We're bidding to supply state railway wagon depots with a driverless carrier for the wheel shop. Today a forklift moves bare wagon wheels between machines. We want a low carrier that picks up a standing rack and takes it to the next machine, with one rack supplied per carrier. A rack holds five wheels lying flat in a stack: 840 mm tread, 895 mm over the flange, 190 mm bore, 180 mm pitch, 320 kg each. Plan on a 2 t payload, rack included, and 100 sets a year.

The pit covers take 3 t in all. The rack may cover 1.7 x 1.8 m, and the wash cabinet door is 2.0 m high, for the loaded rack in transit. Some lane crossings are only 2.1 m wide each way, and the rack has to keep its heading while the carrier turns there. Get it at least 50 mm off the floor, within 15 s. It should travel at 0.8 m/s or more, climb 3 % ramps and creep over 4 mm sills, fully loaded. Floors are wet from washing and there's iron dust about; it's all indoors. One eight-hour shift runs on 48 V battery power.

People walk in these halls, so ISO 3691-4 applies, and the tender will ask for proof. If one dies on a crossing with a flat battery, two fitters with hand tools must have it free to tow within half an hour. Depots want spares for 15 years, so avoid anything only one firm can make. Bids are won on price: aim for a build cost of €30,000 for carrier and rack. How you get there is up to you.

# The design

**Loads from the brief**

I allow 670 kg for carrier and rack and 2,000 kg on top. That counts the rack twice, which is safe: 2,670 kg, or 26.2 kN. With 1.5 % rolling resistance, a 3 % ramp needs 26,200 x 0.045 = 1,180 N.

**Under the load, not in front of it**

A fork carrier would hold the 1.6 m rack 0.8 m ahead of its axle. It needs about 2 t at the same lever behind, so the total passes 4 t and the pit covers rule it out. Driving under the rack needs no counterweight.

The rack is 1,500 x 1,600 mm on four 60 mm legs, which leaves 1,380 between them. The carrier is 1,270 wide over its safety edge, so it has 55 mm each side. The load face is 386 mm high when lowered and 466 when raised. The standing rack's tubes are at 400, so the lift takes up 14 mm and then raises the legs 66.

**Keeping six wheels on the floor**

Two driven wheels in the middle let the carrier turn on the spot, and four casters steady it. On a rigid frame, a sill could leave a driven wheel hanging. Springs don't suit either: pressing the driven wheels down with the 11 kN they need when loaded would lift an unloaded carrier and rack, 6.6 kN together, off the casters.

Instead, each side rocker joins a driven wheel to a front caster, and a cross rocker joins the two rear casters. The chassis rests on three pins. Their positions give the driven wheels 42 % of the weight and each caster 14.5 %, whatever the weight, as long as it is centred. Fully loaded, that is 3.8 kN a caster.

Each side pin carries about 9.3 kN, 300 mm outside the nearest spine. That puts 2.8 kN m into the 60 x 80 x 5 cross beam, about 110 MPa in S355.

**Torque without wheel load**

The ramp takes 1,180 x 0.125 / 2 = 74 N m per wheel. Two front casters meeting a 4 mm sill together need about 2.9 kN of push, which with rolling resistance is about 203 N m per wheel. A 3.2 N m servo with a 40:1 reducer gives 3.2 x 40 x 0.94 = 120 N m rated and 240 peak, at 75 rpm. On a 250 mm tyre that is 0.98 m/s.

The reducer sits inside a hollow spindle, and the hub runs on two 100 mm taper roller bearings outside it, so the reducer carries no wheel load. A splined cap takes the torque to the hub. Draw the cap off and the wheel runs free, which is how a dead carrier gets towed.

**Lifting two tonnes level**

Hydraulic cylinders could lift this, but they sink overnight, leak onto a wet floor and need levelling under an uneven load. Four worm screw jacks hold by themselves. Four motors would need four drives and brakes kept in step. One motor through three bevel gearboxes keeps the jacks level mechanically and saves three sets, which serves the price.

A 6 mm screw lead through 6:1 worms lifts 1 mm per shaft turn. Payload and top weigh about 21 kN; I estimate 23 with guide friction. At 19 % efficiency, 28 kN needs 28,000 x 0.001 / (2π x 0.19) = 23.5 N m. The motor gives 4.8 x 5 = 24. At 8 mm/s, the 80 mm stroke takes 10 s.

Four 30 mm posts in dry PTFE-lined bushes take the side loads.

**Turning the carrier but not the rack**

The rack's corners sweep a 2.19 m circle, too wide for the crossings; the carrier's safety edge sweeps 1.91 m. Roller-rim wheels could move the carrier sideways without turning, but dirt and 6.5 kN on each of four wheels are hard on small rollers. A turntable on the lift counter-rotates instead. The raised rack's legs pass the body's corners with 91 mm to spare.

The table is a 620 mm slewing ring with 100 internal teeth and a 17-tooth pinion. It gets 1.27 x 50 x 0.9 x 100/17 x 0.9 = 300 N m; I estimate the need at 200. The load pads lie mostly outside the ring, so an 18 mm seat ring has an arm under each. A quarter of the load, 4.9 kN at 84 mm from the arm's root, gives about 56 MPa.

**A rack for five loose wheels**

The rack is welded from 60 x 60 x 3 tube. The lowest wheel lies on four seats, and a 160 mm post with a coned cap centres the 190 mm bores. The raised stack, with its lifting eye, is 1,814 mm high.

**What the carrier can and cannot see**

A safety scanner looks out at each end. From full speed, with 0.1 s to react, a stop at 0.8 m/s² takes about 0.7 m, and the field reaches 0.9 m beyond the rack. Corner scanners would also cover the flanks, but I left them out for price. A rear leg could strike someone who steps in behind the front one, so both flanks must be scanned too. The edge has only 10 mm of travel there, so the carrier turns at no more than 5 deg/s among people. Faster turns are allowed only in fenced places. The safety controller switches both poles of the brake supply.

**Power and cables**

The battery holds 48 x 80 = 3.84 kWh, or 480 W averaged over eight hours. It slides out of the front bay; sprung shoes underneath allow charging at stations. Power runs in the left duct, signals in the right one, with loops at the rockers and the lift. No cable crosses the turntable. Splash walls stand between the wheels and the electrical trays.

**Making a hundred a year**

That volume suits laser and plasma cutting, bending, welding and turning, with no large tools to pay off. The covers are 1.5 mm steel with rolled edges; only the small corner caps are pressed.

Welding would pull the jack bores out of line, so jacks, gearboxes and guides stand on a separate 14 mm bed, milled in one set-up and bolted to the finished chassis. Bearings, seals, lock nuts, casters, jacks, gearboxes and motors are bought in catalogue sizes.

**Assembly and service**

The chassis is welded and coated and the bed bolted on. The rockers drop in from above and are pinned. Then come the lift train, guides, lift plate, slewing ring and top, and after them the trays, battery and covers. With the lift plate off, split couplings let one jack or outer gearbox come out alone; for the middle gearbox, the lift motor must be slid forward first. The trays come out sideways, and the floor camera comes down on its own hatch.

**Check against the brief**

- 2 t payload: to be tested. The lift's torque holds by the sum above. So do the cross beam and the seat ring's arms, but only at rest under a centred load; braking, sills, and fatigue at the beam's welds and the arms' bolt holes are still to be worked out.
- 3 t in all: met at 2.67 t. Adding up the pieces puts carrier and rack nearer 766 kg, still 2.77 t. To be weighed.
- Wheel stack, rack 1.7 x 1.8 m, height 2.0 m: met, at 1.5 x 1.6 and 1.81 m.
- 2.1 m crossings with the rack's heading kept: met. The carrier turns in 1.91 m, and the rack stays square at 1.5 x 1.6 m.
- 50 mm lift in 15 s: met, 66 mm in 10 s.
- 0.8 m/s: met, 0.98.
- 3 % ramp: met, 74 of 120 N m. At its foot the front edge keeps about 7 of its 20 mm clearance, and the sprung charging shoes about 4 of their 10.
- 4 mm sills: to be tested. The peak torque is enough, 203 of 240 N m, but the tyres need a friction of 0.3 on a wet floor. If they slip, they need a grippier tread, or the casters larger wheels.
- Eight hours at 48 V, wet floors and dust: to be tested. Loaded driving at full speed takes 385 W at the tyres, before losses and controls, so I need the depots' trips per shift to sum the energy. The open vents beside the electrical trays need filters against iron dust.
- ISO 3691-4: missed until both flanks are scanned and the lift is locked against a rack that stands off centre; then to be assessed.
- Free to tow in half an hour: to be timed. With the caps off, those wheels have no brakes, so a truck that can hold it on a ramp must be hitched on by a rigid bar before the first cap is drawn. The bar must be long enough that no pit cover bears both, as 2.77 t leaves only 0.23 t for the truck. The bar isn't in the model yet, and the rear threads for its eyes lie behind the rear cover, which must come off first. The load can't be lowered without power.
- Spares for 15 years: catalogue sizes help; suppliers must confirm.
- €30,000: not costed; the parts must be priced before the bid. The single lift motor and covers without large tools serve it; scanning the flanks adds to it.

Three more weak spots stay open. There is only 14 mm under a standing rack, so the buyer must tell us how flat the docking places are. Rack legs 10 mm longer would make it 24 mm and still leave 56 mm of lift. The legs stand 115 mm outside the edge at the flanks, where no scanner looks. And three-pin support is only 316 mm wide to each side of the centre, so a tall stack must stay centred. Ahead it is only 225 mm. The safety controller must keep the lift from raising a rack until the flank scanners find its legs in place, within an offset still to be worked out for braking on a ramp.

The model below still lacks the flank scanners and the lift's lock. Both hold up release. The edge stands out only 10 mm at the flanks, so a 66 mm scanner head set behind it has its axis at least 23 mm inside the cover. Still to be worked out are an opening through which it can see the legs, a place for it among the wheels, casters and trays, and its inputs, as every socket of the safety controller is taken.

design.py (build123d, millimetres) builds the pieces and their assembly, and ends with product, the parts list, where each made piece names the folder of its shop programs. Its other words: bodies: what moves as one, the first standing still; joins: how the copies of a body hold; joints: a tree, each at 0 in the pose drawn; stops: copies that meet at the end of a range; couples: gears, screws, belts and cables; rolls: how it runs on the floor; springs: their two ends; cables: drawn only; order: each copy with the way it comes from, and how far; show: about six seconds of the product at work; along: threaded on before the wire is fixed; carries: the load of its use; yearly: how many are made in a year; spec: the ratings, loads, sizes and flows of such a product; drives: what moves each axis; tools: tool points with their payload. Part 1 of 4:

FILE: design.py
"""Under-ride lifting carrier for 2 t, raised under a rack of five wagon wheels. It drives along y."""

import math
from collections import namedtuple
from functools import cache

from build123d import *


# Shell and deck
WIDTH, LENGTH, CORNER_R = 1250, 1500, 130
SHELL_Z, SHELL_H, EDGE_R = 42, 280, 25
SKIN, SEAM = 1.5, 1
FLANGE_IN = 70  # the covers' top flange reaches this far in, under the deck
CAP_H = 35  # a corner cap is welded in this far below the top
DECK_IN, DECK_HOLE = 26, 644
RECESS_W, RECESS_H, RECESS_DEPTH = 160, 95, 118
PANEL_X, PANEL_Z, PANEL_W, PANEL_H, PANEL_R = 255, 243, 385, 72, 12
PAN_DEPTH, PAN_EAR, STUD_FOOT = 16, 24, (12, 1.5)  # the stop's head stands 7.5 proud of the cover, for a palm
STOP_U = 141
FRONT_US, REAR_US = (-70,), (0, -70, -140)  # beside the stops: reset in front; brake release, key and isolator behind
DISPLAY_X, DISPLAY_Z, DISPLAY_W, DISPLAY_H, BEZEL = -294, 215, 100, 54, 7
FACE_SCREW_XS, FACE_SCREW_Z = (-424, -158, 158, 424), 110
SIDE_SCREW_YS = (-450, 0, 450)
VENT_Y, VENT_PITCH, VENT_COUNT, VENT_L, VENT_W = 290, 20, 9, 80, 6
END_DECK_XS, SIDE_DECK_YS = (-440, -310, 310, 440), (60, 310, 560)  # deck screws
DECK_RIB, DECK_RIB_L, DECK_RIB_Y = (20, 20, 2), 1090, 345
CONTROL_HOLE = 22.5  # IEC 60947-5-1 panel hole
EDGE_Z, EDGE_OUT, EDGE_CORNER_R, EDGE_SCREW_IN = 20, 10, 170, 20
EDGE_HOLE = 6.5  # wide for M5, as the formed carrier's holes lie up to 1317 apart
EDGE_AHEAD = 50  # the safety edge's reach in both directions of travel

# Welded chassis
FLOOR_Z, FLOOR_T, FLOOR_IN = 35, 5, 6
BEAM, BEAM_Y, BATTERY_BEAM = (60, 80, 5), -275, (60, 100, 4)
SPINE_X, SPINE_END, BATTERY_BEAM_END, CROSS_BEAM_L = 145, 625, -620, 1060
RAIL, RAIL_IN, RAIL_R, RAIL_GAP = (30, 30, 3), 55, 90, 570  # the battery slides out through the gap
POST, SIDE_POST_YS = (30, 30, 2), (170, 560)
BRACKET_W, BRACKET_FOOT, BRACKET_H, BRACKET_T = 50, 42, 90, 4
BED_T, BED_W, BED_FRONT, BED_REAR = 14, 516, -265, 385
LUG_T, LUG_R, LUG_BORE = 12, 45, 35.2  # two lugs are welded on a mandrel, which holds them in line to 0.2; their pin has 0.3 of play
BLOCK, BLOCK_Z, BLOCK_THREAD = (60, 30), 18, (16, 30)  # lifting blocks: M16 for a lifting or towing eye above, a jacking face below
SPLASH_WALL, SPLASH_WALL_X = (290, 230, 280, 110), 262  # its front and rear leg, its back, its height
BATTERY, BATTERY_Y, BATTERY_EAR, BATTERY_HANDLE = (500, 270, 165), -495, 22, (160, 38, 14)
TRAY_T, TRAY_LIP, TRAY_FRONT, TRAY_NOTCH, TRAY_STOP_W = 3, 25, -240, (230, 110), 200
SLIDE, SLIDE_X = (50, 365, 2), 246
CASTER_WELL, WHEEL_SLOT, WHEEL_SLOT_X = 254, (196, 260), 480  # the slot leaves room to draw a drive cap off its spline
MOTOR_SLOT, MOTOR_SLOT_X = (230, 124), 300  # a wheel drive drops out through this slot and the wheel's

# Running gear
WHEEL_D, WHEEL_W, WHEEL_X = 250, 80, 500
CASTER_X, CASTER_Y, CASTER_H, CASTER_D, CASTER_TRAIL = 400, 550, 165, 125, 50
CASTER_PLATE, CASTER_PATTERN, PAD_T = (135, 110, 10), (105, 80), 20
PIVOT_X, PIVOT_Y, PIVOT_Z = 445, -225, 170  # the driven wheels carry 42 % of the weight, each caster 14.5 %
PIN_D, PIN_PLAY, PIN_L, PIN_PROUD = 35, 0.1, 142, 14
BOSS_D, BOSS_L, END_PLAY = 60, 90, 0.5
BUSH_D, BUSH_L, BUSH_FLANGE, BUSH_LIP, BUSH_PRESS = 42, 30, 55, 5, 0.07  # pressed in, a bush's bore closes by about 0.05
GREASE_WAY, GREASE_PORT, GREASE_THREAD = (7, 68), (4, 65), 10  # diameter and depth in the pin; the nipple is M8 x 1
KEEPER, KEEPER_EDGE, KEEPER_PITCH = (20, 60, 5), 12, 40
ROCKER_X, ROCKER_T, ROCKER_R, ROCKER_BACK, DROPOUT_W = 400, 25, 100, 66, 84
SIDE_SWING, CROSS_SWING = 3, 2
BUFFER_D, BUFFER_H, BUFFER_ARM, BUFFER_BAR, BUFFER_BAR_L = 30, 15, 120, 30, 110

# Wheel hub; stations are measured from the rocker's outer face
HUB_BEARING = (100, 140, 25)  # tapered roller bearing 32920
CUP_W, CUP_PRESS, TYRE_PRESS, SEAL_D, SEAL_W = 20, 0.04, 0.1, 115, 12
SPINDLE_FLANGE_D, SPINDLE_FLANGE_T, SPINDLE_PILOT_L, SPINDLE_PCD, SPINDLE_BORE = 184, 12, 10, 160, 82
SPINDLE_ANGLES = (-120, -60, 0, 60, 120)  # screws from the top, clear of the motor; the dropout is below
HUB_AT, INNER_CONE_AT, OUTER_CONE_AT, WEB_AT, WEB_T = 15, 28, 59, 75, 12
LOCK_NUT, TAB_WASHER, END_COVER = (130, 18, 2), (142, 2, 12, 3.5), (32, 7)  # KM 20, M100 x 2; MB 20 with its tab's width and depth; VK 32 x 7
TAB_SLOT, TAB_SLOT_R, NUT_ROOM = (13, 5.5), 3.5, 148  # the hub is opened for the nut's socket, 143 across
HUB_D, HUB_NECK_D, HUB_COLLAR_D, HUB_RIB_D = 190, 165, 200, 130
CAP_D, CAP_PLAY, CAP_T, CAP_PCD, CAP_BOSS_D, CAP_BOSS_L = 182, 0.2, 8, 166, 44, 26
SPLINE_TEETH, SPLINE_BORE, SPLINE_MID, SPLINE_PLAY = 18, 22.5, 23.5, 0.04  # DIN 5480 25 x 1.25 x 18, 43 MPa at 240 N m; straight flanks

# Gearmotors: body, gear length, pilot and its length, screw circle, screw and count, shaft, its reach, key length (none if splined), frame, stator, brake, encoder
Gearmotor = namedtuple("Gearmotor", "d gear pilot nose pcd screw screws shaft reach key frame stator brake encoder")
WHEEL_MOTOR = Gearmotor(80, 112, 50, 3, 70, 6, 8, 25, 39, None, 110, 115, 45, 25)
LIFT_MOTOR = Gearmotor(80, 70, 60, 3, 70, 6, 4, 20, 40, 22, 110, 145, 45, 25)
TURN_MOTOR = Gearmotor(100, 75, 68, 19, 85, 6, 4, 22, 56, 30, 60, 80, 35, 20)  # its bearing nose reaches through the lift plate, close to the pinion
ADAPTER_T, SOCKET_H, END_SCREW, END_THREAD = 12, 20, 6, 16
WHEEL_RATIO, LIFT_RATIO, TURN_RATIO = 40, 5, 50

# Lift
STROKE, OVERRUN = 80, 3
JACK_X, JACK_Y, WORM_OFFSET, WORM_REACH, WORM_RATIO, JACK_SCREW_D, JACK_LEAD = 200, 160, 45, 91, 6, 30, 6
BOX, BOX_REACH, BOX_PATTERN, BOX_PILOT = 82, 69.5, 66, 40
JACK_PILOT, JACK_TUBE_D, JACK_TUBE_L, HEAD_D, HEAD_T, HEAD_PCD = (44, 5), 40, 92, 80, 25, 60
JACK_NECK, BELLOWS_D, BELLOWS_FOLDS = (60, 8), (48, 76), 7
JACK_HOLES = [(x, y) for x in (-68, 38) for y in (-40.5, 40.5)]
SHAFT_D, KEY_L = 16, 20
COUPLING_D, MOTOR_COUPLING_D, MOTOR_SPIDER, COUPLING_HUB = 40, 55, 18, 25  # jaw couplings of sizes 19 and 24; the shafts end at the spider
ANGLE, ANGLE_L, ANGLE_T, ANGLE_ROOT = (60, 80, 10), 82, 9.5, 1  # its inside is milled to this wall and root radius, so that the screw heads seat flat
GUIDE_X, GUIDE_Y, GUIDE_D, GUIDE_PLAY, SOCKET_DEPTH = 80, 215, 30, 0.1, 3
GUIDE_TUBE_D, GUIDE_FLANGE_D, GUIDE_FLANGE_T, GUIDE_PCD, GUIDE_PILOT = 48, 76, 10, 63, 46
GUIDE_BUSH_D, GUIDE_BUSH_L, GUIDE_STOP, WIPER, STOP_WASHER = 34, 30, 34, (40, 7), (38, 8)  # ISO 3547 bush; pressed into H7, its bore is 30.00 to 30.09
LIMIT_X, LIMIT_Y, LIMIT_LOW_Z, FLAG_T, SENSOR_L, SENSOR_GAP = 92, -68, 164, 3, 70, 2
SWITCH_LEAD = 2.5  # a limit switch changes over when the flag's end is this far above its axis

# Turntable and top
SKIRT_D, SKIRT_Z, SKIRT_H = 629, 321, 105
LIFT_PLATE_T, LIFT_OPENING = 18, 200
RING_D, RACE_D, RING_H, RING_STEP, OUTER_PCD, INNER_PCD, RING_BOLTS = 620, 562, 44, 6, 592, 534, 24
MODULE, RING_TEETH, PINION_TEETH, PINION_W, BACKLASH = 5, 100, 17, 40, 0.3
PINION_HUB_D, PINION_HUB_L, PINION_WASHER = 40, 6, (32, 4)
SKIRT_ANGLES, HOME_X, HOME_TARGET, HOME_COUNT = (15, 90, 165), 140, (20, 30), 4  # a target for each quarter turn
NIPPLE_ANGLES, NIPPLE_WELL, NIPPLE_THREAD, NIPPLE_WAY, GUN_HOLE = (45, 135), (18, 10), 7, 4, 20  # the race's sunk nipples in each half, and the skirt's holes for the gun
GEAR_PORT, GEAR_PORT_Y, PORT_FLANGE = 60, -215, (68, 2)  # pinion and ring teeth are greased by brush through the top
TOP_W, TOP_L, TOP_R, TOP_T, LOAD_FACE_Z = 1020, 1100, 40, 6, 466
RIM, RIM_IN = (6, 20), 3  # lowered, it leaves a finger's 25 mm over the deck
SEAT_D, SEAT_BORE, SEAT_T, SEAT_COUNTERBORE = 560, 500, 18, (17, 11)
SEAT_ARM, TOP_SCREW_PATTERNS = [(235, 110), (335, 110), (335, 290), (250, 290), (160, 205)], [(456, 456), (138, 516)]
LOAD_PAD, LOAD_PAD_R, LOAD_PAD_Y = (70, 170, 10), 10, 200
WINDOW_D, WINDOW_T, WINDOW_PCD, WINDOW_HOLE = 150, 4, 130, 110
CAMERA_PLATE_D, CAMERA_PLATE_T, CAMERA_PLATE_PCD, CAMERA_LEAD_X, CAMERA, CAMERA_PATTERN = 240, 6, 220, 75, (70, 70, 36), 58
CAMERA_SPACER_H, CAMERA_WINDOW, CAMERA_SUNK = 40, 68, 5  # the floor camera's lens is 75 up and sees 110 across
HATCH, HATCH_OPENING, HATCH_PATTERN = (170, 130, 6), (124, 90), (146, 106)  # the floor camera comes out downward on its hatch

# Electrical units: body, screw holes, sockets on top
Unit = namedtuple("Unit", "size holes sockets")
SERVO_DRIVE = Unit((44, 140, 110), [(0, -77), (0, 77)], [(0, 55), *[(x, y) for x in (9, -9) for y in (28, 0, -28)], (0, -55)])
CONTROL_FUSE = Unit((36, 16, 22), [(-24, 0), (24, 0)], [(-9, 0), (9, 0)])
CONTACTOR = Unit((52, 52, 65), [(-32, 0), (32, 0)], [(-14, 14), (14, 14), (-14, -14), (14, -14)])
BUS_BLOCK = Unit((66, 54, 40), [(-39, 0), (39, 0)], [(x, y) for y in (18, 0, -18) for x in (-22, 0, 22)])
COMPUTER = Unit((140, 110, 55), [(x, y) for x in (-77, 77) for y in (-40, 40)], [(x, y) for y in (-40, 40) for x in (-52, -26, 0, 26, 52)])
SAFETY = Unit((68, 100, 90), [(0, -57), (0, 57)], [(x, y) for x in (-22, 0, 22) for y in range(-40, 41, 16)])
CONVERTER = Unit((76, 80, 40), [(0, -47), (0, 47)], [(-24, 25), (0, 25), (0, -25)])
HORN = Unit((60, 60, 40), [(0, -37), (0, 37)], [(0, 0)])
EAR_T, SOCKET = 3, (14, 14, 8)
FUSE, FUSE_PITCH, FUSE_EAR, FUSE_Y = (36, 76, 36), 56, 8, -425  # the main fuse stands beside the battery, in line with the power duct
PLATE, PLATE_T, PLATE_X, PLATE_Y, MOUNT, MOUNT_PATTERN = 270, 6, 405, 280, (20, 15), 244
DRIVE_SPOTS = [(u, -35) for u in (-90, -30, 30, 90)]
CONTROL_FUSE_SPOT, CONTACTOR_SPOT, BUS_SPOT = (-78, 120), (-6, 86), (84, 86)
COMPUTER_SPOT, SAFETY_SPOT, CONVERTER_SPOT, BOARD_SPOT = (-45, -58), (82, -52), (72, 72), (-50, 60)
BOARD, BOARD_PATTERN, SPACER_H = (130, 90, 1.6), (120, 80), 15
BOARD_COVER, COVER_SPACER = (140, 100, 2), (3.2, 6, 4)  # the cover ends 6 above the board, a mated Micro-Fit 3.0 plug 17.5
PLUG_WINDOW, LATCH_ROOM, PLUG_PITCH, LONG_PLUGS = 11, 6, 3, {"computer": 10, "safety supply": 4}  # the other plugs have two pins
CAPACITOR_AT, CAPACITOR_WINDOW = (28, 32), 14
BOARD_PLUGS = {"supply": (47, 34), "left lamp": (-28, 34), "right lamp": (-8, 34), "left brake": (-48, -34), "right brake": (-32, -34),
               "lift brake": (-16, -34), "turn brake": (0, -34), "horn": (16, -34), "computer": (44, -12), "safety supply": (44, 11), "safe outputs": (-56, 6)}
HORN_AT, CHARGER_Y, CHARGER_WINDOW, CHARGER_PATTERN = (222, 470), -470, (102, 52), (130, 60)
CHARGER_DROP, SHOE = 15, (36, 56, 10)  # the shoes hang 10 above the floor: a station's plate, 15 high, passes under the safety edge and presses them in 5
STRAP_AT, STRAP, STRAP_LUG, STRAP_GRIP = (230, 100), (20, 2), (22, 36, 3), 10  # the earthing strap trails beside the floor codes and the station's plate
STRAP_SLOPE, STRAP_R, STRAP_TAIL = 45, 12, 30
SCANNER_D, SCANNER_Y, SCANNER_BASE_H, SCANNER_H, SCANNER_PLUG_Z = 66, 745, 40, 85, 24  # 5 behind the cover's face, it sweeps 173 degrees, which takes in the rack's legs
SCANNER_BACK, SCANNER_FOOT, SCANNER_PLUG = 52, (83, 10), (15, 50)  # socket and mated M12 plug
HOOD_FOOT, HOOD_PATTERN, EDGE_LEAD_AT = 22, (190, 44), (600, 510)

# Cable ways
DUCT, DUCT_WALL, DUCT_PITCH, DUCT_SLOT, DUCT_Z = (400, 60, 60), 2, 25, (8, 40), 262
SIDE_DUCT_AT, SIDE_DUCT_POSTS, REAR_DUCT_Y, REAR_DUCT_POSTS = (330, -175), (-175, 25), 422, (-75, 75)
SHELF, SHELF_AT, SHELF_FOOT, SHELF_HOLES = (125, 68, 64), (125, 70), 33, [(-20, -22), (-20, 22)]
BRIDGE, BRIDGE_AT, BRIDGE_LANE = (180, 68, 248), (-236, 600), 18  # the isolator's two leads lie on it, over the cross rocker
GROMMET_HOLE, GROMMET_BORE, GROMMET_L, GROMMET_FLANGE = 20, 6.5, 5, (26, 2)

# Rack and load
RACK_W, RACK_L, RACK_TUBE, RACK_FOOT_Z, RACK_CAP_T = 1500, 1600, (60, 60, 3), 66, 4
RACK_INNER_X, RACK_ROW_Y, RACK_POST_H = 295, 300, 160
GUSSET_T, GUSSET, LEG_GUSSET = 6, (460, 208), (220, 95)
RACK_SEAT, RACK_SEAT_X = (100, 60, 15), 240
MAST_D, MAST_WALL, MAST_L, MAST_FOOT = 160, 4, 960, (240, 10)  # centring post inside the stack
MAST_CAP_D, MAST_CAP_T, MAST_LEAD_IN = 170, 25, 15
EYE_D, EYE_WIRE = 72, 16  # M20, the sizes of DIN 580
WAGON_TREAD_D, WAGON_FLANGE_D, WAGON_RIM_H, WAGON_PITCH, WAGON_WHEELS = 840, 895, 135, 180, 5

# Standard threads, screw heads (diameter, height, key) and DIN 6885 keys (width, depth in the shaft, depth in the hub)
PITCH = {3: 0.5, 4: 0.7, 5: 0.8, 6: 1, 8: 1.25, 10: 1.5, 12: 1.75, 16: 2, 20: 2.5}
CLEAR = {3: 3.4, 4: 4.5, 5: 5.5, 6: 6.6, 8: 9, 10: 11, 12: 13.5}
CAP_HEAD = {3: (5.5, 3, 2.5), 4: (7, 4, 3), 5: (8.5, 5, 4), 6: (10, 6, 5), 8: (13, 8, 6), 10: (16, 10, 8), 12: (18, 12, 10)}
BUTTON_HEAD = {4: (7.6, 2.2, 2.5), 5: (9.5, 2.75, 3), 6: (10.5, 3.3, 4), 8: (14, 4.4, 5)}
RIVET_NUT = {6: (9, 14), 8: (11, 17)}  # hole and length
KEY = {16: (5, 3, 2.3), 20: (6, 3.5, 2.8), 22: (6, 3.5, 2.8)}
DOWEL_D, DOWEL_L, COUNTERBORE, LEAD_IN = 8, 20, (14, 8.5), 0.5
DOWEL_PLAY, DOWEL_SLOT_L, DOWEL_SLOT_DEPTH = 0.03, 12, 11  # of two dowels far apart, one slips into a hole and the other into a slot
EDGE_BREAK = 0.3  # on the cut edges that a hand meets, of plates and covers too large for the tumbler
TOOLING_D, TOOLING_BORE, DRILL_POINT = 6.6, (14, 4.5), 118  # sunk screws hold a plate while it is faced

# Sizes that follow from those above
SIDES = (-1, 1)
SLIP_D = DOWEL_D + DOWEL_PLAY
SHELL_TOP = SHELL_Z + SHELL_H
FLOOR_TOP = FLOOR_Z + FLOOR_T
BEAM_TOP = FLOOR_TOP + BEAM[1]
BED_TOP = BEAM_TOP + BED_T
RAIL_TOP = SHELL_TOP - SKIN
RAIL_X, RAIL_Y = WIDTH / 2 - RAIL_IN, LENGTH / 2 - RAIL_IN
RAIL_LEG, END_POST_X = RAIL_X - RAIL_GAP / 2, (RAIL_GAP + POST[0]) / 2
POST_L, DUCT_POST_L = RAIL_TOP - RAIL[1] - FLOOR_TOP, DUCT_Z + 20 - FLOOR_TOP
BUFFER_AT = BUFFER_ARM - BEAM[0] / 2
SPINE_START, BATTERY_BEAM_START = BEAM_Y + BEAM[0] / 2, BEAM_Y - BEAM[0] / 2
SPINE_L, BATTERY_BEAM_L = SPINE_END - SPINE_START, BATTERY_BEAM_START - BATTERY_BEAM_END
LUG_GAP = BOSS_L / 2 + BUSH_LIP + END_PLAY
AXLE_Z, ROCKER_FACE, ROCKER_MID = WHEEL_D / 2, ROCKER_X + ROCKER_T, ROCKER_X + ROCKER_T / 2
ROCKER_AXLE = (-PIVOT_Y, AXLE_Z - PIVOT_Z)
TYRE_AT = WHEEL_X - WHEEL_W / 2 - ROCKER_FACE
HUB_END, WASHER_AT = TYRE_AT + WHEEL_W, OUTER_CONE_AT + HUB_BEARING[2]
NUT_AT = WASHER_AT + TAB_WASHER[1]
SPINDLE_END = NUT_AT + LOCK_NUT[1] + 1
LINE_X, LINE_Z = JACK_X - WORM_OFFSET, BED_TOP + BOX / 2
BELLOWS_Z = BED_TOP + BOX + JACK_NECK[1]
SHAFT_GAP = LINE_X - 2 * BOX_REACH
BOX_Y = JACK_Y + WORM_REACH + SHAFT_GAP + BOX_REACH
LINK_L = 2 * (JACK_Y - WORM_REACH - SHAFT_GAP)
LIFT_MOTOR_Y = BOX_Y - BOX_REACH - MOTOR_SPIDER - LIFT_MOTOR.reach
TOP_Z = LOAD_FACE_Z - LOAD_PAD[2] - TOP_T
SEAT_Z = TOP_Z - SEAT_T
RING_Z = SEAT_Z - RING_H - RING_STEP
LIFT_Z = RING_Z - LIFT_PLATE_T
LIFT_PLATE_D = SKIRT_D - 2 * SKIN
GUIDE_H = LIFT_Z - STROKE - OVERRUN - BED_TOP
GUIDE_FOOT_Z = BED_TOP + GUIDE_STOP - OVERRUN
GUIDE_L = LIFT_Z + SOCKET_DEPTH - GUIDE_FOOT_Z
PINION_Y = -MODULE * (RING_TEETH - PINION_TEETH) / 2
PINION_Z = LIFT_Z + TURN_MOTOR.nose + 1
PINION_FLOOR = LIFT_Z + TURN_MOTOR.reach - PINION_Z + 0.5
FLAG_Y, FLAG_L = LIMIT_Y - 20 - SENSOR_GAP, LIFT_Z - STROKE - LIMIT_LOW_Z - SWITCH_LEAD
PLATE_Z = FLOOR_TOP + MOUNT[1]
PLATE_TOP = PLATE_Z + PLATE_T
BOARD_TOP = SPACER_H + BOARD[2]
TRAY_Z = FLOOR_TOP + BATTERY_BEAM[1]
BATTERY_Z = TRAY_Z + TRAY_T + SLIDE[2]
BATTERY_SOCKETS = {name: (s * (BATTERY[0] / 2 + 8), -70, z) for name, s, z in (("plus", -1, 128), ("minus", -1, 95), ("data", 1, 128), ("charge", 1, 70))}
FUSE_Z = BATTERY_Z + BATTERY_SOCKETS["plus"][2]
HATCH_Z, RACE_Z = FLOOR_Z - HATCH[2], (RING_H + RING_STEP) / 2
RACK_X, RACK_Y = (RACK_W - RACK_TUBE[0]) / 2, (RACK_L - RACK_TUBE[0]) / 2
RACK_LOW_TOP = LOAD_FACE_Z + RACK_TUBE[1]
RACK_HIGH_Z = RACK_LOW_TOP + RACK_POST_H
RACK_TOP = RACK_HIGH_Z + RACK_TUBE[1]
RACK_LEG_L = RACK_LOW_TOP - RACK_FOOT_Z - 2 * RACK_CAP_T
RACK_CROSS_L, RACK_LONG_L = RACK_W - 2 * RACK_TUBE[0], RACK_L - 2 * RACK_TUBE[0]
RACK_SIDE_L = 2 * RACK_ROW_Y + RACK_TUBE[0] - 2 * RACK_CAP_T
MAST_Z = RACK_TOP + MAST_FOOT[1]
STANDING = (Align.CENTER, Align.CENTER, Align.MIN)
HANGING = (Align.CENTER, Align.CENTER, Align.MAX)
DOWN = Rot(180, 0, 0)


def polar(r, angle):
    return r * math.cos(math.radians(angle)), r * math.sin(math.radians(angle))


def circle_of(pcd, count, start=0):
    return [polar(pcd / 2, start + 360 * k / count) for k in range(count)]


def corners(w, h):
    return [(sx * w / 2, sy * h / 2) for sy in SIDES for sx in SIDES]


def around(centres, pattern):
    return [(cx + x, cy + y) for cx, cy in centres for x, y in pattern]


def both_ends(points):
    return [*points, *((-x, -y) for x, y in points)]


def gear_holes(m):
    return circle_of(m.pcd, m.screws, 180 / m.screws)


# Hole patterns
CASTERS, JACKS, GUIDES = corners(2 * CASTER_X, 2 * CASTER_Y), corners(2 * JACK_X, 2 * JACK_Y), corners(2 * GUIDE_X, 2 * GUIDE_Y)
BOXES = [(x, BOX_Y) for x in (-LINE_X, LINE_X, 0)]
CASTER_HOLES = corners(*CASTER_PATTERN)
SPINDLE_HOLES, CAP_HOLES = [polar(SPINDLE_PCD / 2, a) for a in SPINDLE_ANGLES], circle_of(CAP_PCD, 6, 30)
KEEPER_HOLES = [(KEEPER_EDGE + KEEPER[0] / 2, s * KEEPER_PITCH / 2) for s in SIDES]
JACK_FEET = [(cx + math.copysign(1, cx) * x, cy + y) for cx, cy in JACKS for x, y in JACK_HOLES]
BOX_FEET = around(BOXES, corners(BOX_PATTERN, BOX_PATTERN))
GUIDE_HOLES = circle_of(GUIDE_PCD, 4, 45)
ANGLE_HOLES, ANGLE_DOWELS = around([(0, 36)], corners(66, 30)), [(s * 33, 36) for s in SIDES]  # beside the coupling, where a driver reaches them
ANGLE_FEET, BED_DOWELS = (around([(0, LIFT_MOTOR_Y)], pattern) for pattern in (ANGLE_HOLES, ANGLE_DOWELS))
LIMIT_HOLES, FLAG_HOLES = [(-12, 30), (12, 30)], [(-9, -26), (9, -26)]
LIMIT_FEET, FLAG_FEET = around([(LIMIT_X, LIMIT_Y)], LIMIT_HOLES), around([(LIMIT_X, FLAG_Y)], FLAG_HOLES)
SHELF_FEET = [(s * (SHELF_AT[0] + x), SHELF_AT[1] + y) for s in SIDES for x, y in SHELF_HOLES]
BED_TOOLING = corners(180, 260) + corners(400, 420) + [(s * 80, 360) for s in SIDES]
BED_BOLT_X, BED_BOLT_YS = 136, (-226, -95, 95, 226, 278)
BED_BOLTS = [(s * BED_BOLT_X, y) for s in SIDES for y in BED_BOLT_YS]
BLOCKS = [(s * (CROSS_BEAM_L + BLOCK[1]) / 2, BEAM_Y, 90) for s in SIDES] + [(s * SPINE_X, SPINE_END + BLOCK[1] / 2, 0) for s in SIDES]
LIFT_LOWER_TOOLING, LIFT_UPPER_TOOLING, SEAT_TOOLING = circle_of(500, 6), circle_of(330, 6), circle_of(INNER_PCD, 6, 30)
HEAD_HOLES = circle_of(HEAD_PCD, 4)
LIFT_BOLTS = around(JACKS, HEAD_HOLES) + GUIDES
OUTER_BOLTS, INNER_BOLTS = (circle_of(pcd, RING_BOLTS, 180 / RING_BOLTS) for pcd in (OUTER_PCD, INNER_PCD))
OUTER_DOWELS, INNER_DOWELS = circle_of(OUTER_PCD, 2), circle_of(INNER_PCD, 2)
TOP_SCREWS = [p for pattern in TOP_SCREW_PATTERNS for p in corners(*pattern)]
TURN_MOTOR_HOLES = around([(0, PINION_Y)], gear_holes(TURN_MOTOR))
SKIRT_SCREW_ANGLES, RING_NIPPLE_ANGLES = ([a + half for half in (0, 180) for a in angles] for angles in (SKIRT_ANGLES, NIPPLE_ANGLES))
HOME_TARGETS = circle_of(2 * HOME_X, HOME_COUNT)
HATCH_HOLES, HATCH_DOWELS = corners(*HATCH_PATTERN), circle_of(HATCH_PATTERN[0], 2)
FUSE_HOLES, BRIDGE_FEET = circle_of(FUSE_PITCH, 2), around([BRIDGE_AT], [(y, -x) for x, y in SHELF_HOLES])
CAMERA_HOLES, CAMERA_PLATE_HOLES, WINDOW_HOLES = corners(CAMERA_PATTERN, CAMERA_PATTERN), circle_of(CAMERA_PLATE_PCD, 4, 45), circle_of(WINDOW_PCD, 4, 45)
BATTERY_HOLES = [(s * (BATTERY[0] + BATTERY_EAR) / 2, -112) for s in SIDES]
MOUNT_HOLES = corners(MOUNT_PATTERN, MOUNT_PATTERN)
MOUNTS = around([(s * PLATE_X, PLATE_Y) for s in SIDES], MOUNT_HOLES)
POWER_HOLES = (around(DRIVE_SPOTS, SERVO_DRIVE.holes) + around([CONTROL_FUSE_SPOT], CONTROL_FUSE.holes)
               + around([CONTACTOR_SPOT], CONTACTOR.holes) + around([BUS_SPOT], BUS_BLOCK.holes))
CONTROL_HOLES = around([COMPUTER_SPOT], COMPUTER.holes) + around([SAFETY_SPOT], SAFETY.holes) + around([CONVERTER_SPOT], CONVERTER.holes)
BOARD_HOLES = corners(*BOARD_PATTERN)
HORN_FEET, CHARGER_FEET = around([HORN_AT], HORN.holes), around([(0, CHARGER_Y)], corners(*CHARGER_PATTERN))
SCANNER_HOLES = around([(0, 54)], corners(90, 30))
SCANNER_FEET = both_ends(around([(0, -SCANNER_Y)], SCANNER_HOLES))
HOOD_Y = (SKIN + RECESS_DEPTH - LENGTH) / 2
HOOD_FEET = both_ends(around([(0, HOOD_Y)], corners(*HOOD_PATTERN)))
EDGE_HOLES = [(x, EDGE_SCREW_IN - LENGTH / 2) for x in (-480, -290, -118, 118, 290, 480)] + [(s * (WIDTH / 2 - EDGE_SCREW_IN), y) for s in SIDES for y in (-590, -330, -70)]
EDGE_LEADS = [(EDGE_LEAD_AT[0], s * EDGE_LEAD_AT[1]) for s in SIDES]
DECK_HOLES = [(x, -RAIL_Y) for x in END_DECK_XS] + [(s * RAIL_X, -y) for s in SIDES for y in SIDE_DECK_YS]
RAIL_HOLES = [(s * y, -RAIL_LEG) for s in SIDES for y in SIDE_DECK_YS] + [(s * RAIL_Y, RAIL_GAP / 2 - x) for s in SIDES for x in END_DECK_XS if x > 0]
PAN_W, PAN_H = PANEL_W + 8, PANEL_H + 8
PAN_HOLES = corners(PAN_W + PAN_EAR + 4, 44)
DISPLAY_HOLES = corners(140, 60)
POSTS = [(s * RAIL_X, w * y) for s in SIDES for w in SIDES for y in SIDE_POST_YS] + corners(2 * END_POST_X, 2 * RAIL_Y)


# Features that many pieces share
def rounds(*steps, mode=Mode.ADD):
    """Cylinders about z, each as (diameter, from, to)."""
    for d, z0, z1 in steps:
        with Locations((0, 0, z0)):
            Cylinder(d / 2, z1 - z0, align=STANDING, mode=mode)


def bores(*steps):
    rounds(*steps, mode=Mode.SUBTRACT)


def holes(points, d, top=0, depth=None):
    """Holes along z, through or down from top."""
    with Locations(*[(x, y, top) for x, y in points]):
        Hole(d / 2, depth) if depth is None else Cylinder(d / 2, depth, align=HANGING, mode=Mode.SUBTRACT)


def tapped(places, size, depth):
    """Blind threads that run in along -z of each place; the core hole is three pitches deeper."""
    with Locations(*places):
        Cylinder(size / 2, depth, align=HANGING, mode=Mode.SUBTRACT)
        Cylinder((size - PITCH[size]) / 2, depth + 3 * PITCH[size], align=HANGING, mode=Mode.SUBTRACT)


def at(points, z, turned=Location()):
    return [Pos(x, y, z) * turned for x, y in points]


def radial(angle, r, z):
    """A place at radius r whose z points outward."""
    return Rot(0, 0, angle) * Pos(r, 0, z) * Rot(0, 90, 0)


def rims(builder, *circles):
    """The round edges given as (diameter, z)."""
    arcs = builder.edges().filter_by(GeomType.CIRCLE)
    return [e for e in arcs if any(abs(2 * e.radius - d) < 0.002 and abs(e.arc_center.Z - z) < 0.002 for d, z in circles)]


def tooling_holes(places):
    """Through holes, opened with a larger drill along -z of each place."""
    d, sunk = TOOLING_BORE
    with Locations(*places):
        Hole(TOOLING_D / 2)
        Cylinder(d / 2, sunk, align=HANGING, mode=Mode.SUBTRACT)
        with Locations((0, 0, -sunk)):
            Cone(TOOLING_D / 2, d / 2, (d - TOOLING_D) / 2 / math.tan(math.radians(DRILL_POINT / 2)), align=HANGING, mode=Mode.SUBTRACT)


def dowel_seats(dowels, top, depth):
    """For two dowels on the x axis: a hole places the piece, and a slot toward that hole, down from top, only keeps it from turning."""
    holes(dowels[:1], SLIP_D)
    with BuildSketch(Plane.XY.offset(top), mode=Mode.PRIVATE) as slot:
        with Locations(dowels[1]):
            SlotOverall(DOWEL_SLOT_L, SLIP_D)
    extrude(slot.sketch, amount=-depth, mode=Mode.SUBTRACT)


def keyway(shaft, z0, z1):
    """A hub's keyway, toward +x."""
    width, _, depth = KEY[shaft]
    with Locations((0, 0, z0)):
        Box(shaft / 2 + depth, width, z1 - z0, align=(Align.MIN, Align.CENTER, Align.MIN), mode=Mode.SUBTRACT)


def key_shape(shaft, z, length=KEY_L, mode=Mode.ADD):
    """A shaft's key or its seat, toward +x, centred at z."""
    width, sunk, _ = KEY[shaft]
    with BuildSketch(Plane.YZ.offset(shaft / 2 - sunk), mode=Mode.PRIVATE) as outline:
        with Locations((0, z)):
            SlotOverall(length, width, rotation=90)
    extrude(outline.sketch, amount=width, mode=mode)


def folded(points, t, r):
    """The section of bent sheet: points follow one face, the metal lies to their left, r is the inside radius."""
    ways = [(Vector(b) - Vector(a)).normalized() for a, b in zip(points, points[1:])]
    lefts = [Vector(-w.Y, w.X) * t for w in ways]
    back = [Vector(p) + n for p, n in zip(points, [lefts[0], *(a + b for a, b in zip(lefts, lefts[1:])), lefts[-1]])]
    outside = [a.cross(b).Z > 0 for a, b in zip(ways, ways[1:])]
    with BuildSketch(mode=Mode.PRIVATE) as section:
        Polygon(*points, *reversed(back), align=None)
        for near, far, convex in zip(points[1:], back[1:], outside):
            fillet(section.vertices().sort_by_distance(near)[0], r + t * convex)
            fillet(section.vertices().sort_by_distance(far)[0], r + t * (not convex))
    return section.sketch


def box_section(w, h, wall):
    with BuildSketch(mode=Mode.PRIVATE) as section:
        RectangleRounded(w, h, 2 * wall)
        RectangleRounded(w - 2 * wall, h - 2 * wall, wall, mode=Mode.SUBTRACT)
    return section.sketch


def plan(inset):
    """The body's outline, drawn in by inset."""
    with BuildSketch(mode=Mode.PRIVATE) as outline:
        RectangleRounded(WIDTH - 2 * inset, LENGTH - 2 * inset, CORNER_R - inset)
    return outline.sketch


def toothed(teeth, inner, outer, thinner=0, root_r=0):
    """An involute outline between two radii, with a tooth on +x."""
    pitch_r = MODULE * teeth / 2
    base_r = pitch_r * math.cos(math.radians(20))
    involute = lambda r: math.tan(math.acos(base_r / r)) - math.acos(base_r / r)
    half = lambda r: math.degrees((math.pi * MODULE / 2 - thinner) / (2 * pitch_r) + involute(pitch_r) - involute(max(r, base_r)))
    first = max(inner, base_r)
    radii = [first + (outer - first) * f for f in ((0, 0.1, 0.3, 0.6, 1) if inner < base_r else (0, 0.5, 1))]
    with BuildSketch(mode=Mode.PRIVATE) as outline:
        with BuildLine():
            for k in range(teeth):
                mid = 360 * k / teeth
                for side in SIDES:
                    flank = [polar(r, mid + side * half(r)) for r in radii]
                    for i in range(0, len(flank) - 1, 2):
                        ThreePointArc(*flank[i : i + 3])
                    if inner < base_r:
                        Line(polar(inner, mid + side * half(inner)), flank[0])
                Line(polar(outer, mid - half(outer)), polar(outer, mid + half(outer)))
                Line(polar(inner, mid + half(inner)), polar(inner, mid + 360 / teeth - half(inner)))
        make_face()
        if root_r:
            fillet([v for v in outline.vertices() if abs(math.hypot(v.X, v.Y) - inner) < 0.01], root_r)
    return outline.sketch


def spline(root_d, tip_d, thinner=0):
    """The corners of the wheel reducer's spline, with a tooth on +x."""
    half = lambda r: math.degrees((math.pi * SPLINE_MID / (4 * SPLINE_TEETH) - thinner / 2 - (r - SPLINE_MID / 2) * math.tan(math.radians(30))) / r)
    flanks = ((root_d / 2, -1), (tip_d / 2, -1), (tip_d / 2, 1), (root_d / 2, 1))
    return [polar(r, 360 * k / SPLINE_TEETH + side * half(r)) for k in range(SPLINE_TEETH) for r, side in flanks]


# Chassis
def make_tube(section, length):
    """Box section standing along z."""
    with BuildPart() as tube:
        extrude(box_section(*section), amount=length)
    return tube.part


def make_floor_plate(broken=True):
    """The edges of its openings are broken on both faces; its outline lies inside the safety edge."""
    with BuildPart() as plate:
        with BuildSketch():
            add(plan(FLOOR_IN))
            with Locations(*CASTERS):
                Circle(CASTER_WELL / 2, mode=Mode.SUBTRACT)
            with GridLocations(2 * WHEEL_SLOT_X, 0, 2, 1):
                RectangleRounded(*WHEEL_SLOT, 15, mode=Mode.SUBTRACT)
            with GridLocations(2 * MOTOR_SLOT_X, 0, 2, 1):
                RectangleRounded(*MOTOR_SLOT, 6, mode=Mode.SUBTRACT)
            with Locations((0, CHARGER_Y)):
                RectangleRounded(*CHARGER_WINDOW, 4, mode=Mode.SUBTRACT)
            RectangleRounded(*HATCH_OPENING, 6, mode=Mode.SUBTRACT)
        extrude(amount=FLOOR_T)
        if broken:
            chamfer([e for f in plate.faces().filter_by(Plane.XY) for opening in f.inner_wires() for e in opening.edges()], EDGE_BREAK)
        with Locations(*[Pos(x, y) * Rot(0, 0, turn) for x, y, turn in BLOCKS]):
            Box(BLOCK[0] + 0.5, BLOCK[1] + 0.5, FLOOR_T, align=STANDING, mode=Mode.SUBTRACT)
        holes(HATCH_DOWELS, DOWEL_D)
        holes(EDGE_LEADS, GROMMET_HOLE)
        holes(SCANNER_FEET, CLEAR[5])
        for size, points in FLOOR_THREADS.items():
            holes(points, size)
    return plate.part


FLOOR_THREADS = {6: MOUNTS, 5: HOOD_FEET + CHARGER_FEET + HATCH_HOLES + BRIDGE_FEET + both_ends(EDGE_HOLES) + [STRAP_AT], 4: HORN_FEET}


def make_floor_hatch():
    """Carries the floor camera; dowelled and screwed under the floor plate, it comes off with the carrier on its jacking faces."""
    with BuildPart() as hatch:
        with BuildSketch():
            RectangleRounded(*HATCH[:2], 10)
        extrude(amount=HATCH[2])
        holes([(0, 0)], CAMERA_WINDOW)
        holes(HATCH_HOLES, CLEAR[5])
        dowel_seats(HATCH_DOWELS, HATCH[2], HATCH[2])
        holes(CAMERA_HOLES, 4)
    return hatch.part


def make_cross_beam():
    return make_tube(BEAM, CROSS_BEAM_L)


def make_spine():
    """The lift bed's rivet nuts go into its top; the second spine is the first turned over."""
    with BuildPart() as spine:
        add(make_tube(BEAM, SPINE_L))
        with Locations(*[Pos(p) * Rot(90, 0, 0) for p in SPINE_HOLES]):
            Hole(RIVET_NUT[8][0] / 2)
    return spine.part


SPINE_HOLES = [(SPINE_X - BED_BOLT_X, 0, SPINE_END - y) for y in BED_BOLT_YS]


def make_battery_beam():
    return make_tube(BATTERY_BEAM, BATTERY_BEAM_L)


def make_lifting_block():
    """Closes a beam's end and reaches through the floor plate, below the safety edge."""
    with BuildPart() as block:
        Box(*BLOCK, BEAM_TOP - BLOCK_Z, align=STANDING)
        tapped([Pos(0, 0, BEAM_TOP - BLOCK_Z)], *BLOCK_THREAD)
    return block.part


def make_splash_wall():
    """Stands round an electrical tray, between it and the wheels; open toward +x, where the side cover shuts it. The left one is the right one turned over."""
    front, rear, wide, high = SPLASH_WALL
    with BuildPart() as wall:
        extrude(folded([(rear, wide / 2), (0, wide / 2), (0, -wide / 2), (front, -wide / 2)], SKIN, SKIN), amount=high, dir=(0, 0, 1))
    return wall.part


def make_post():
    return make_tube(POST, POST_L)


def drilled_post(length, heights):
    """Takes rivet nuts in its face toward +x."""
    with BuildPart() as post:
        add(make_tube(POST, length))
        with Locations(*[radial(0, POST[0] / 2, z) for z in heights]):
            Hole(RIVET_NUT[6][0] / 2, POST[2])
    return post.part


def make_duct_post():
    return drilled_post(DUCT_POST_L, [DUCT_Z - FLOOR_TOP])


FUSE_NUT_ZS = [FUSE_Z - FLOOR_TOP + u for u, _ in FUSE_HOLES]


def make_fuse_post():
    return drilled_post(max(FUSE_NUT_ZS) + 12, FUSE_NUT_ZS)


BUFFER_THREAD = 12


def make_buffer_bar():
    """Leads a rocker's stop into a beam; the buffer stands on its face toward +x."""
    with BuildPart() as bar:
        Box(BUFFER_BAR, BUFFER_BAR, BUFFER_BAR_L, align=STANDING)
        tapped([radial(0, BUFFER_BAR / 2, BUFFER_AT)], 8, BUFFER_THREAD)
    return bar.part


def make_deck_rail():
    """Carries covers and deck along one side and round its corners; its top face is z = 0."""
    with BuildPart() as rail:
        with BuildLine(Plane.XY.offset(-RAIL[1] / 2)):
            FilletPolyline((-RAIL_Y, 0), (-RAIL_Y, -RAIL_LEG), (RAIL_Y, -RAIL_LEG), (RAIL_Y, 0), radius=RAIL_R)
        sweep(Plane.XZ * Pos(-RAIL_Y, -RAIL[1] / 2) * box_section(*RAIL))
        holes(RAIL_HOLES, RIVET_NUT[6][0], depth=RAIL[2])
    return rail.part


def make_cover_bracket():
    """The cover lies on its face y = 0."""
    with BuildPart() as bracket:
        section = folded([(0, BRACKET_H), (0, 0), (BRACKET_FOOT, 0)], BRACKET_T, BRACKET_T)
        extrude(Plane.YZ * section, amount=BRACKET_W / 2, both=True)
        with Locations(Plane.XZ * Pos(0, FACE_SCREW_Z - FLOOR_TOP)):
            Hole(RIVET_NUT[8][0] / 2)
    return bracket.part


def make_lift_bed():
    """Carries jacks, gearboxes and guides on one milled face, and is bolted onto the spines; notched for the wheel motors, open for the lift and turntable motors."""
    with BuildPart() as bed:
        with BuildSketch() as outline:
            with BuildLine():
                Polyline((0, BED_REAR), (205, BED_REAR), (205, 290), (BED_W / 2, 225), (BED_W / 2, 85), (182, 85), (182, -85), (BED_W / 2, -85), (BED_W / 2, -225),
                         (130, BED_FRONT), (40, BED_FRONT), (40, -165), (62, -165), (62, 165), (0, 165))
                mirror(about=Plane.YZ)
            make_face()
            fillet(outline.vertices(), 8)
        extrude(amount=BED_T)
        for d, points in BED_BORES.items():
            holes(points, d)
        for size, points in BED_THREADS.items():
            holes(points, size)
        holes(BED_BOLTS, CLEAR[8])
        holes(BED_DOWELS, DOWEL_D)
        tooling_holes(at(BED_TOOLING, BED_T))
        chamfer(rims(bed, *[(d, BED_T) for d in BED_BORES]), LEAD_IN)
    return bed.part


BED_BORES = {JACK_PILOT[0]: JACKS, GUIDE_PILOT: GUIDES, BOX_PILOT: BOXES}
BED_THREADS = {8: JACK_FEET + BOX_FEET, 6: around(GUIDES, GUIDE_HOLES) + ANGLE_FEET, 5: LIMIT_FEET + SHELF_FEET}


def lug(outline):
    """A plate with the pivot pin's bore at its origin; x points up."""
    with BuildPart() as plate:
        extrude(outline, amount=LUG_T)
        holes([(0, 0)], LUG_BORE)
        holes(KEEPER_HOLES, 6)
        chamfer(rims(plate, (LUG_BORE, 0), (LUG_BORE, LUG_T)), LEAD_IN)
    return plate.part


def make_side_lug():
    """Straddles the cross beam, which lies toward +y."""
    foot, shoulder, beam = FLOOR_TOP - PIVOT_Z, BEAM_TOP - PIVOT_Z, PIVOT_Y - BEAM_Y
    with BuildSketch() as outline:
        with BuildLine():
            Polyline(polar(LUG_R, 45), (shoulder + 15, beam + LUG_R), (foot, beam + LUG_R), (foot, -LUG_R), (0, -LUG_R))
            ThreePointArc((0, -LUG_R), (LUG_R, 0), polar(LUG_R, 45))
        make_face()
        with Locations((shoulder, beam)):
            RectangleRounded(2 * BEAM[1], BEAM[0] + 1, 2 * BEAM[2], align=(Align.MAX, Align.CENTER), mode=Mode.SUBTRACT)
    return lug(outline.sketch)


def make_rear_lug():
    """A diaphragm between the spines, with a hole for the rear scanner's cable."""
    half, foot, shoulder = SPINE_X - BEAM[0] / 2, FLOOR_TOP - PIVOT_Z, BEAM_TOP - PIVOT_Z
    with BuildSketch() as outline:
        Polygon((foot, -half), (shoulder, -half), (shoulder, 15 - half), (LUG_R, -35), (LUG_R, 35), (shoulder, half - 15), (shoulder, half), (foot, half), align=None)
        fillet(outline.vertices().group_by(Axis.X)[-1], 25)
        with Locations((foot + SCANNER_PLUG_Z, 0)):
            Circle(GROMMET_HOLE / 2, mode=Mode.SUBTRACT)
    return lug(outline.sketch)


def make_battery_tray():
    """A chute that is open to the front: side lips guide the battery over the scanner's hood, a tab at the rear stops it."""
    half, stop = BATTERY[0] / 2 + BATTERY_EAR + 2 * TRAY_T + 1, BATTERY[1] / 2 + TRAY_T + 1
    with BuildPart() as tray:
        section = folded([(-half, TRAY_LIP), (-half, 0), (half, 0), (half, TRAY_LIP)], TRAY_T, TRAY_T)
        extrude(Plane.XZ.offset(-TRAY_FRONT) * section, amount=stop - 3 * TRAY_T - TRAY_FRONT, dir=(0, 1, 0))
        extrude(Plane.YZ * folded([(0, 0), (stop, 0), (stop, TRAY_LIP)], TRAY_T, TRAY_T), amount=TRAY_STOP_W / 2, both=True)
        with BuildSketch():
            with Locations((0, TRAY_FRONT)):
                RectangleRounded(TRAY_NOTCH[0], 2 * TRAY_NOTCH[1], 10)
        extrude(amount=TRAY_T, mode=Mode.SUBTRACT)
        holes(BATTERY_HOLES, RIVET_NUT[6][0])
    return tray.part


# Rockers and their pivots
def stop_seat(bar_foot, arm, swing):
    """The height, from the pivot, of a rocker's face that meets its buffer at the end of the swing."""
    drop = bar_foot + BUFFER_BAR + BUFFER_H - PIVOT_Z
    return round(drop * math.cos(math.radians(swing)) + (arm + BUFFER_D / 2) * math.sin(math.radians(swing)), 2)


PAD_SEAT, BOSS_HOLE = CASTER_H + PAD_T - PIVOT_Z, BOSS_D + 0.2  # the cut hole is dressed to its boss before welding

def make_side_rocker(seat_d=HUB_BEARING[0], broken=True):
    """The pivot is its origin; the wheel lies toward +x, the caster toward -x. The spindle's seat opens downward, as wide as the reducer."""
    beam, tip = BEAM_Y - PIVOT_Y, -CASTER_Y - PIVOT_Y - CASTER_PLATE[1] / 2
    front, rear = (stop_seat(FLOOR_TOP, BUFFER_ARM + s * beam, SIDE_SWING) for s in SIDES)
    axle_x, axle_y = ROCKER_AXLE
    with BuildPart() as rocker:
        with BuildSketch() as outline:
            Polygon((tip, PAD_SEAT), (beam - 185, PAD_SEAT), (beam - 148, front), (beam - 92, front), (beam - 45, -44), (beam + 30, -44), (beam + 65, rear), (axle_x, rear),
                    (axle_x, axle_y + ROCKER_R), (0, ROCKER_BACK), (beam - 200, ROCKER_BACK), (tip, PAD_SEAT + 28), align=None)
            fillet([v for v in outline.vertices() if v.X < axle_x - 1], 8)
            with Locations(ROCKER_AXLE):
                Circle(ROCKER_R)
            with Locations((88, -10), (beam - 112, -5)):
                Circle(26, mode=Mode.SUBTRACT)
        extrude(amount=ROCKER_T)
        if broken:
            chamfer([e for f in rocker.faces().filter_by(Plane.XY) for e in f.outer_wire().edges()], EDGE_BREAK)
        holes([(0, 0)], BOSS_HOLE)
        holes([ROCKER_AXLE], seat_d)
        holes(ROCKER_HOLES, CLEAR[10])
        chamfer(rims(rocker, (seat_d, 0), (seat_d, ROCKER_T)), LEAD_IN)
        with Locations(ROCKER_AXLE):
            Box(DROPOUT_W, ROCKER_R, ROCKER_T, align=(Align.CENTER, Align.MAX, Align.MIN), mode=Mode.SUBTRACT)
    return rocker.part


ROCKER_HOLES = around([ROCKER_AXLE], [polar(SPINDLE_PCD / 2, 90 + a) for a in SPINDLE_ANGLES])


def make_cross_rocker():
    seat, tip = stop_seat(BEAM_TOP, SPINE_X, CROSS_SWING), CASTER_X + 60
    with BuildPart() as rocker:
        with BuildSketch() as outline:
            with BuildLine():
                Polyline((0, -56), (50, -56), (110, seat), (230, seat), (300, PAD_SEAT), (tip, PAD_SEAT), (tip, PAD_SEAT + 28), (300, ROCKER_BACK), (0, ROCKER_BACK))
                mirror(about=Plane.YZ)
            make_face()
            fillet(outline.vertices(), 8)
        extrude(amount=ROCKER_T)
        holes([(0, 0)], BOSS_HOLE)
    return rocker.part


def make_caster_pad():
    with BuildPart() as pad:
        with BuildSketch():
            RectangleRounded(*CASTER_PLATE[:2], 10)
        extrude(amount=PAD_T)
        holes(CASTER_HOLES, 12)
    return pad.part


def make_pivot_boss():
    with BuildPart() as boss:
        rounds((BOSS_D, 0, BOSS_L))
        bores((BUSH_D, 0, BOSS_L))
        chamfer(boss.edges().filter_by(GeomType.CIRCLE), 1)
    return boss.part


def make_pivot_bush():
    """The flange, which takes the thrust, stands on z = 0."""
    with BuildPart() as bush:
        rounds((BUSH_FLANGE, 0, BUSH_LIP), (BUSH_D + BUSH_PRESS, -BUSH_L, 0))
        bores((PIN_D, -BUSH_L, BUSH_LIP))
        chamfer(rims(bush, (PIN_D, BUSH_LIP), (PIN_D, -BUSH_L), (BUSH_D + BUSH_PRESS, -BUSH_L)), LEAD_IN)
    return bush.part


KEEPER_SLOT, KEEPER_SLOT_FLOOR = (PIN_L - PIN_PROUD, PIN_L - PIN_PROUD + KEEPER[2] + 0.5), KEEPER_EDGE - 0.2


def make_pivot_pin():
    """Grease goes in at the keeper's end and comes out between the two bushes."""
    with BuildPart() as pin:
        rounds((PIN_D - PIN_PLAY, 0, PIN_L))
        chamfer(pin.edges().filter_by(GeomType.CIRCLE), 1)
        bores((GREASE_WAY[0], PIN_L - GREASE_WAY[1], PIN_L), (8, PIN_L - GREASE_THREAD, PIN_L))
        with Locations(radial(0, PIN_D / 2, PIN_L - GREASE_PORT[1])):
            Hole(GREASE_PORT[0] / 2, PIN_D / 2)
        with Locations((KEEPER_SLOT_FLOOR, 0, KEEPER_SLOT[0])):
            Box(PIN_D, PIN_D, KEEPER_SLOT[1] - KEEPER_SLOT[0], align=(Align.MIN, Align.CENTER, Align.MIN), mode=Mode.SUBTRACT)
    return pin.part


def make_keeper():
    """Axle holder after DIN 15058; the pin's axis is its origin."""
    with BuildPart() as keeper:
        with BuildSketch():
            with Locations((KEEPER_EDGE + KEEPER[0] / 2, 0)):
                RectangleRounded(*KEEPER[:2], 3)
        extrude(amount=KEEPER[2])
        holes(KEEPER_HOLES, CLEAR[6])
    return keeper.part


# Wheel hub; z = 0 is the rocker's outer face
SPINDLE_SEAT_D, RELIEF_D, RELIEF = HUB_BEARING[0] - 0.02, HUB_BEARING[0] - 3, (WASHER_AT - 5, WASHER_AT - 1)
GEAR_HOLES, TAB_SLOT_FLOOR, TAB_SLOT_END = gear_holes(WHEEL_MOTOR), HUB_BEARING[0] / 2 - TAB_SLOT[1], WASHER_AT - 2


def make_spindle():
    """Carries the wheel outside and the reducer inside."""
    with BuildPart() as spindle:
        rounds((SPINDLE_SEAT_D, -SPINDLE_PILOT_L, 0), (SPINDLE_FLANGE_D, 0, SPINDLE_FLANGE_T), (SEAL_D, SPINDLE_FLANGE_T, INNER_CONE_AT),
               (SPINDLE_SEAT_D, INNER_CONE_AT, RELIEF[0]), (RELIEF_D, *RELIEF), (SPINDLE_SEAT_D, RELIEF[1], SPINDLE_END))  # the end is M100 x 2
        bores((SPINDLE_BORE, -SPINDLE_PILOT_L, WEB_AT), (WHEEL_MOTOR.pilot, WEB_AT, WEB_AT + WEB_T), (SPINDLE_BORE, WEB_AT + WEB_T, SPINDLE_END))
        chamfer(rims(spindle, (SPINDLE_SEAT_D, -SPINDLE_PILOT_L), (SPINDLE_BORE, -SPINDLE_PILOT_L), (SPINDLE_FLANGE_D, 0), (SPINDLE_FLANGE_D, SPINDLE_FLANGE_T),
                     (SEAL_D, INNER_CONE_AT), (WHEEL_MOTOR.pilot, WEB_AT)), 1)
        chamfer(rims(spindle, (SPINDLE_SEAT_D, SPINDLE_END)), 1.5)
        holes(SPINDLE_HOLES, 10)
        holes(GEAR_HOLES, CLEAR[6])
        with BuildSketch(Plane.XY.offset(TAB_SLOT_END)):
            with Locations((TAB_SLOT_FLOOR, 0)):
                RectangleRounded(3 * TAB_SLOT[1], TAB_SLOT[0], TAB_SLOT_R, align=(Align.MIN, Align.CENTER))
        extrude(amount=SPINDLE_END - TAB_SLOT_END, mode=Mode.SUBTRACT)
    return spindle.part


RIB_FROM, RIB_TO, CAP_AT = INNER_CONE_AT + HUB_BEARING[2], OUTER_CONE_AT, HUB_END - CAP_T
CAP_THREAD, CAP_TOP, NUT_ROOM_AT = 14, CAP_T + END_COVER[1], WASHER_AT - 3


def make_hub():
    cup_d, seat_d = HUB_BEARING[1] - CUP_PRESS, HUB_D + TYRE_PRESS
    with BuildPart() as hub:
        rounds((HUB_NECK_D, HUB_AT, TYRE_AT - 5), (HUB_COLLAR_D, TYRE_AT - 5, TYRE_AT), (seat_d, TYRE_AT, HUB_END))
        bores((cup_d, HUB_AT, RIB_FROM), (HUB_RIB_D, RIB_FROM, RIB_TO), (cup_d, RIB_TO, NUT_ROOM_AT), (NUT_ROOM, NUT_ROOM_AT, CAP_AT), (CAP_D, CAP_AT, HUB_END))
        chamfer(rims(hub, (HUB_NECK_D, HUB_AT), (HUB_COLLAR_D, TYRE_AT - 5), (seat_d, HUB_END), (cup_d, HUB_AT), (cup_d, NUT_ROOM_AT), (CAP_D, HUB_END)), 1)
        tapped(at(CAP_HOLES, CAP_AT), 8, CAP_THREAD)
    return hub.part


CAP_SPLINE = spline(SPLINE_BORE - 0.2, WHEEL_MOTOR.shaft)


def make_drive_cap():
    """Takes the torque from the reducer's spline to the hub; an end cover keeps the grease in. With this cap drawn off, the wheel runs free for towing."""
    with BuildPart() as cap:
        rounds((CAP_D - CAP_PLAY, 0, CAP_T), (CAP_BOSS_D, -CAP_BOSS_L, CAP_TOP))
        bores((SPLINE_BORE, -CAP_BOSS_L, CAP_T), (END_COVER[0], CAP_T, CAP_TOP))
        chamfer(rims(cap, (CAP_D - CAP_PLAY, 0), (CAP_D - CAP_PLAY, CAP_T), (CAP_BOSS_D, -CAP_BOSS_L), (CAP_BOSS_D, CAP_TOP), (SPLINE_BORE, -CAP_BOSS_L), (END_COVER[0], CAP_TOP)), 1)
        with BuildSketch(Plane.XY.offset(CAP_T)):
            Polygon(*CAP_SPLINE, align=None)
        extrude(amount=-CAP_T - CAP_BOSS_L, mode=Mode.SUBTRACT)
        holes(CAP_HOLES, CLEAR[8])
    return cap.part


# Lift
LINK_KEYS = (3 + KEY_L / 2, LINK_L - 3 - KEY_L / 2)


def make_link_shaft():
    with BuildPart() as shaft:
        rounds((SHAFT_D, 0, LINK_L))
        chamfer(shaft.edges().filter_by(GeomType.CIRCLE), LEAD_IN)
        for z in LINK_KEYS:
            key_shape(SHAFT_D, z, mode=Mode.SUBTRACT)
    return shaft.part


LIFT_GEAR_HOLES = around([(0, BOX / 2)], gear_holes(LIFT_MOTOR))


def make_motor_angle():
    """Stock angle with its rolled root milled out; the lift reducer lies on its face y = 0."""
    (foot, high, _), t = ANGLE, ANGLE_T
    with BuildPart() as angle:
        with BuildSketch(Plane.YZ) as section:
            Polygon((0, 0), (foot, 0), (foot, t), (t, t), (t, high), (0, high), align=None)
            fillet(section.vertices().sort_by_distance((t, t))[0], ANGLE_ROOT)
        extrude(amount=ANGLE_L / 2, both=True)
        with Locations(Plane.XZ * Pos(0, BOX / 2)):
            Hole(LIFT_MOTOR.pilot / 2)
        chamfer([e for e in angle.edges().filter_by(GeomType.CIRCLE) if abs(e.arc_center.Y) < 0.01], LEAD_IN)
        with Locations(*[Plane.XZ * Pos(x, z) for x, z in LIFT_GEAR_HOLES]):
            Hole(CLEAR[6] / 2)
        holes(ANGLE_HOLES, CLEAR[6])
        holes(ANGLE_DOWELS, SLIP_D)
    return angle.part


GUIDE_SPIGOT_L, UPPER_BUSH_Z = 6, GUIDE_H - WIPER[1] - GUIDE_BUSH_L
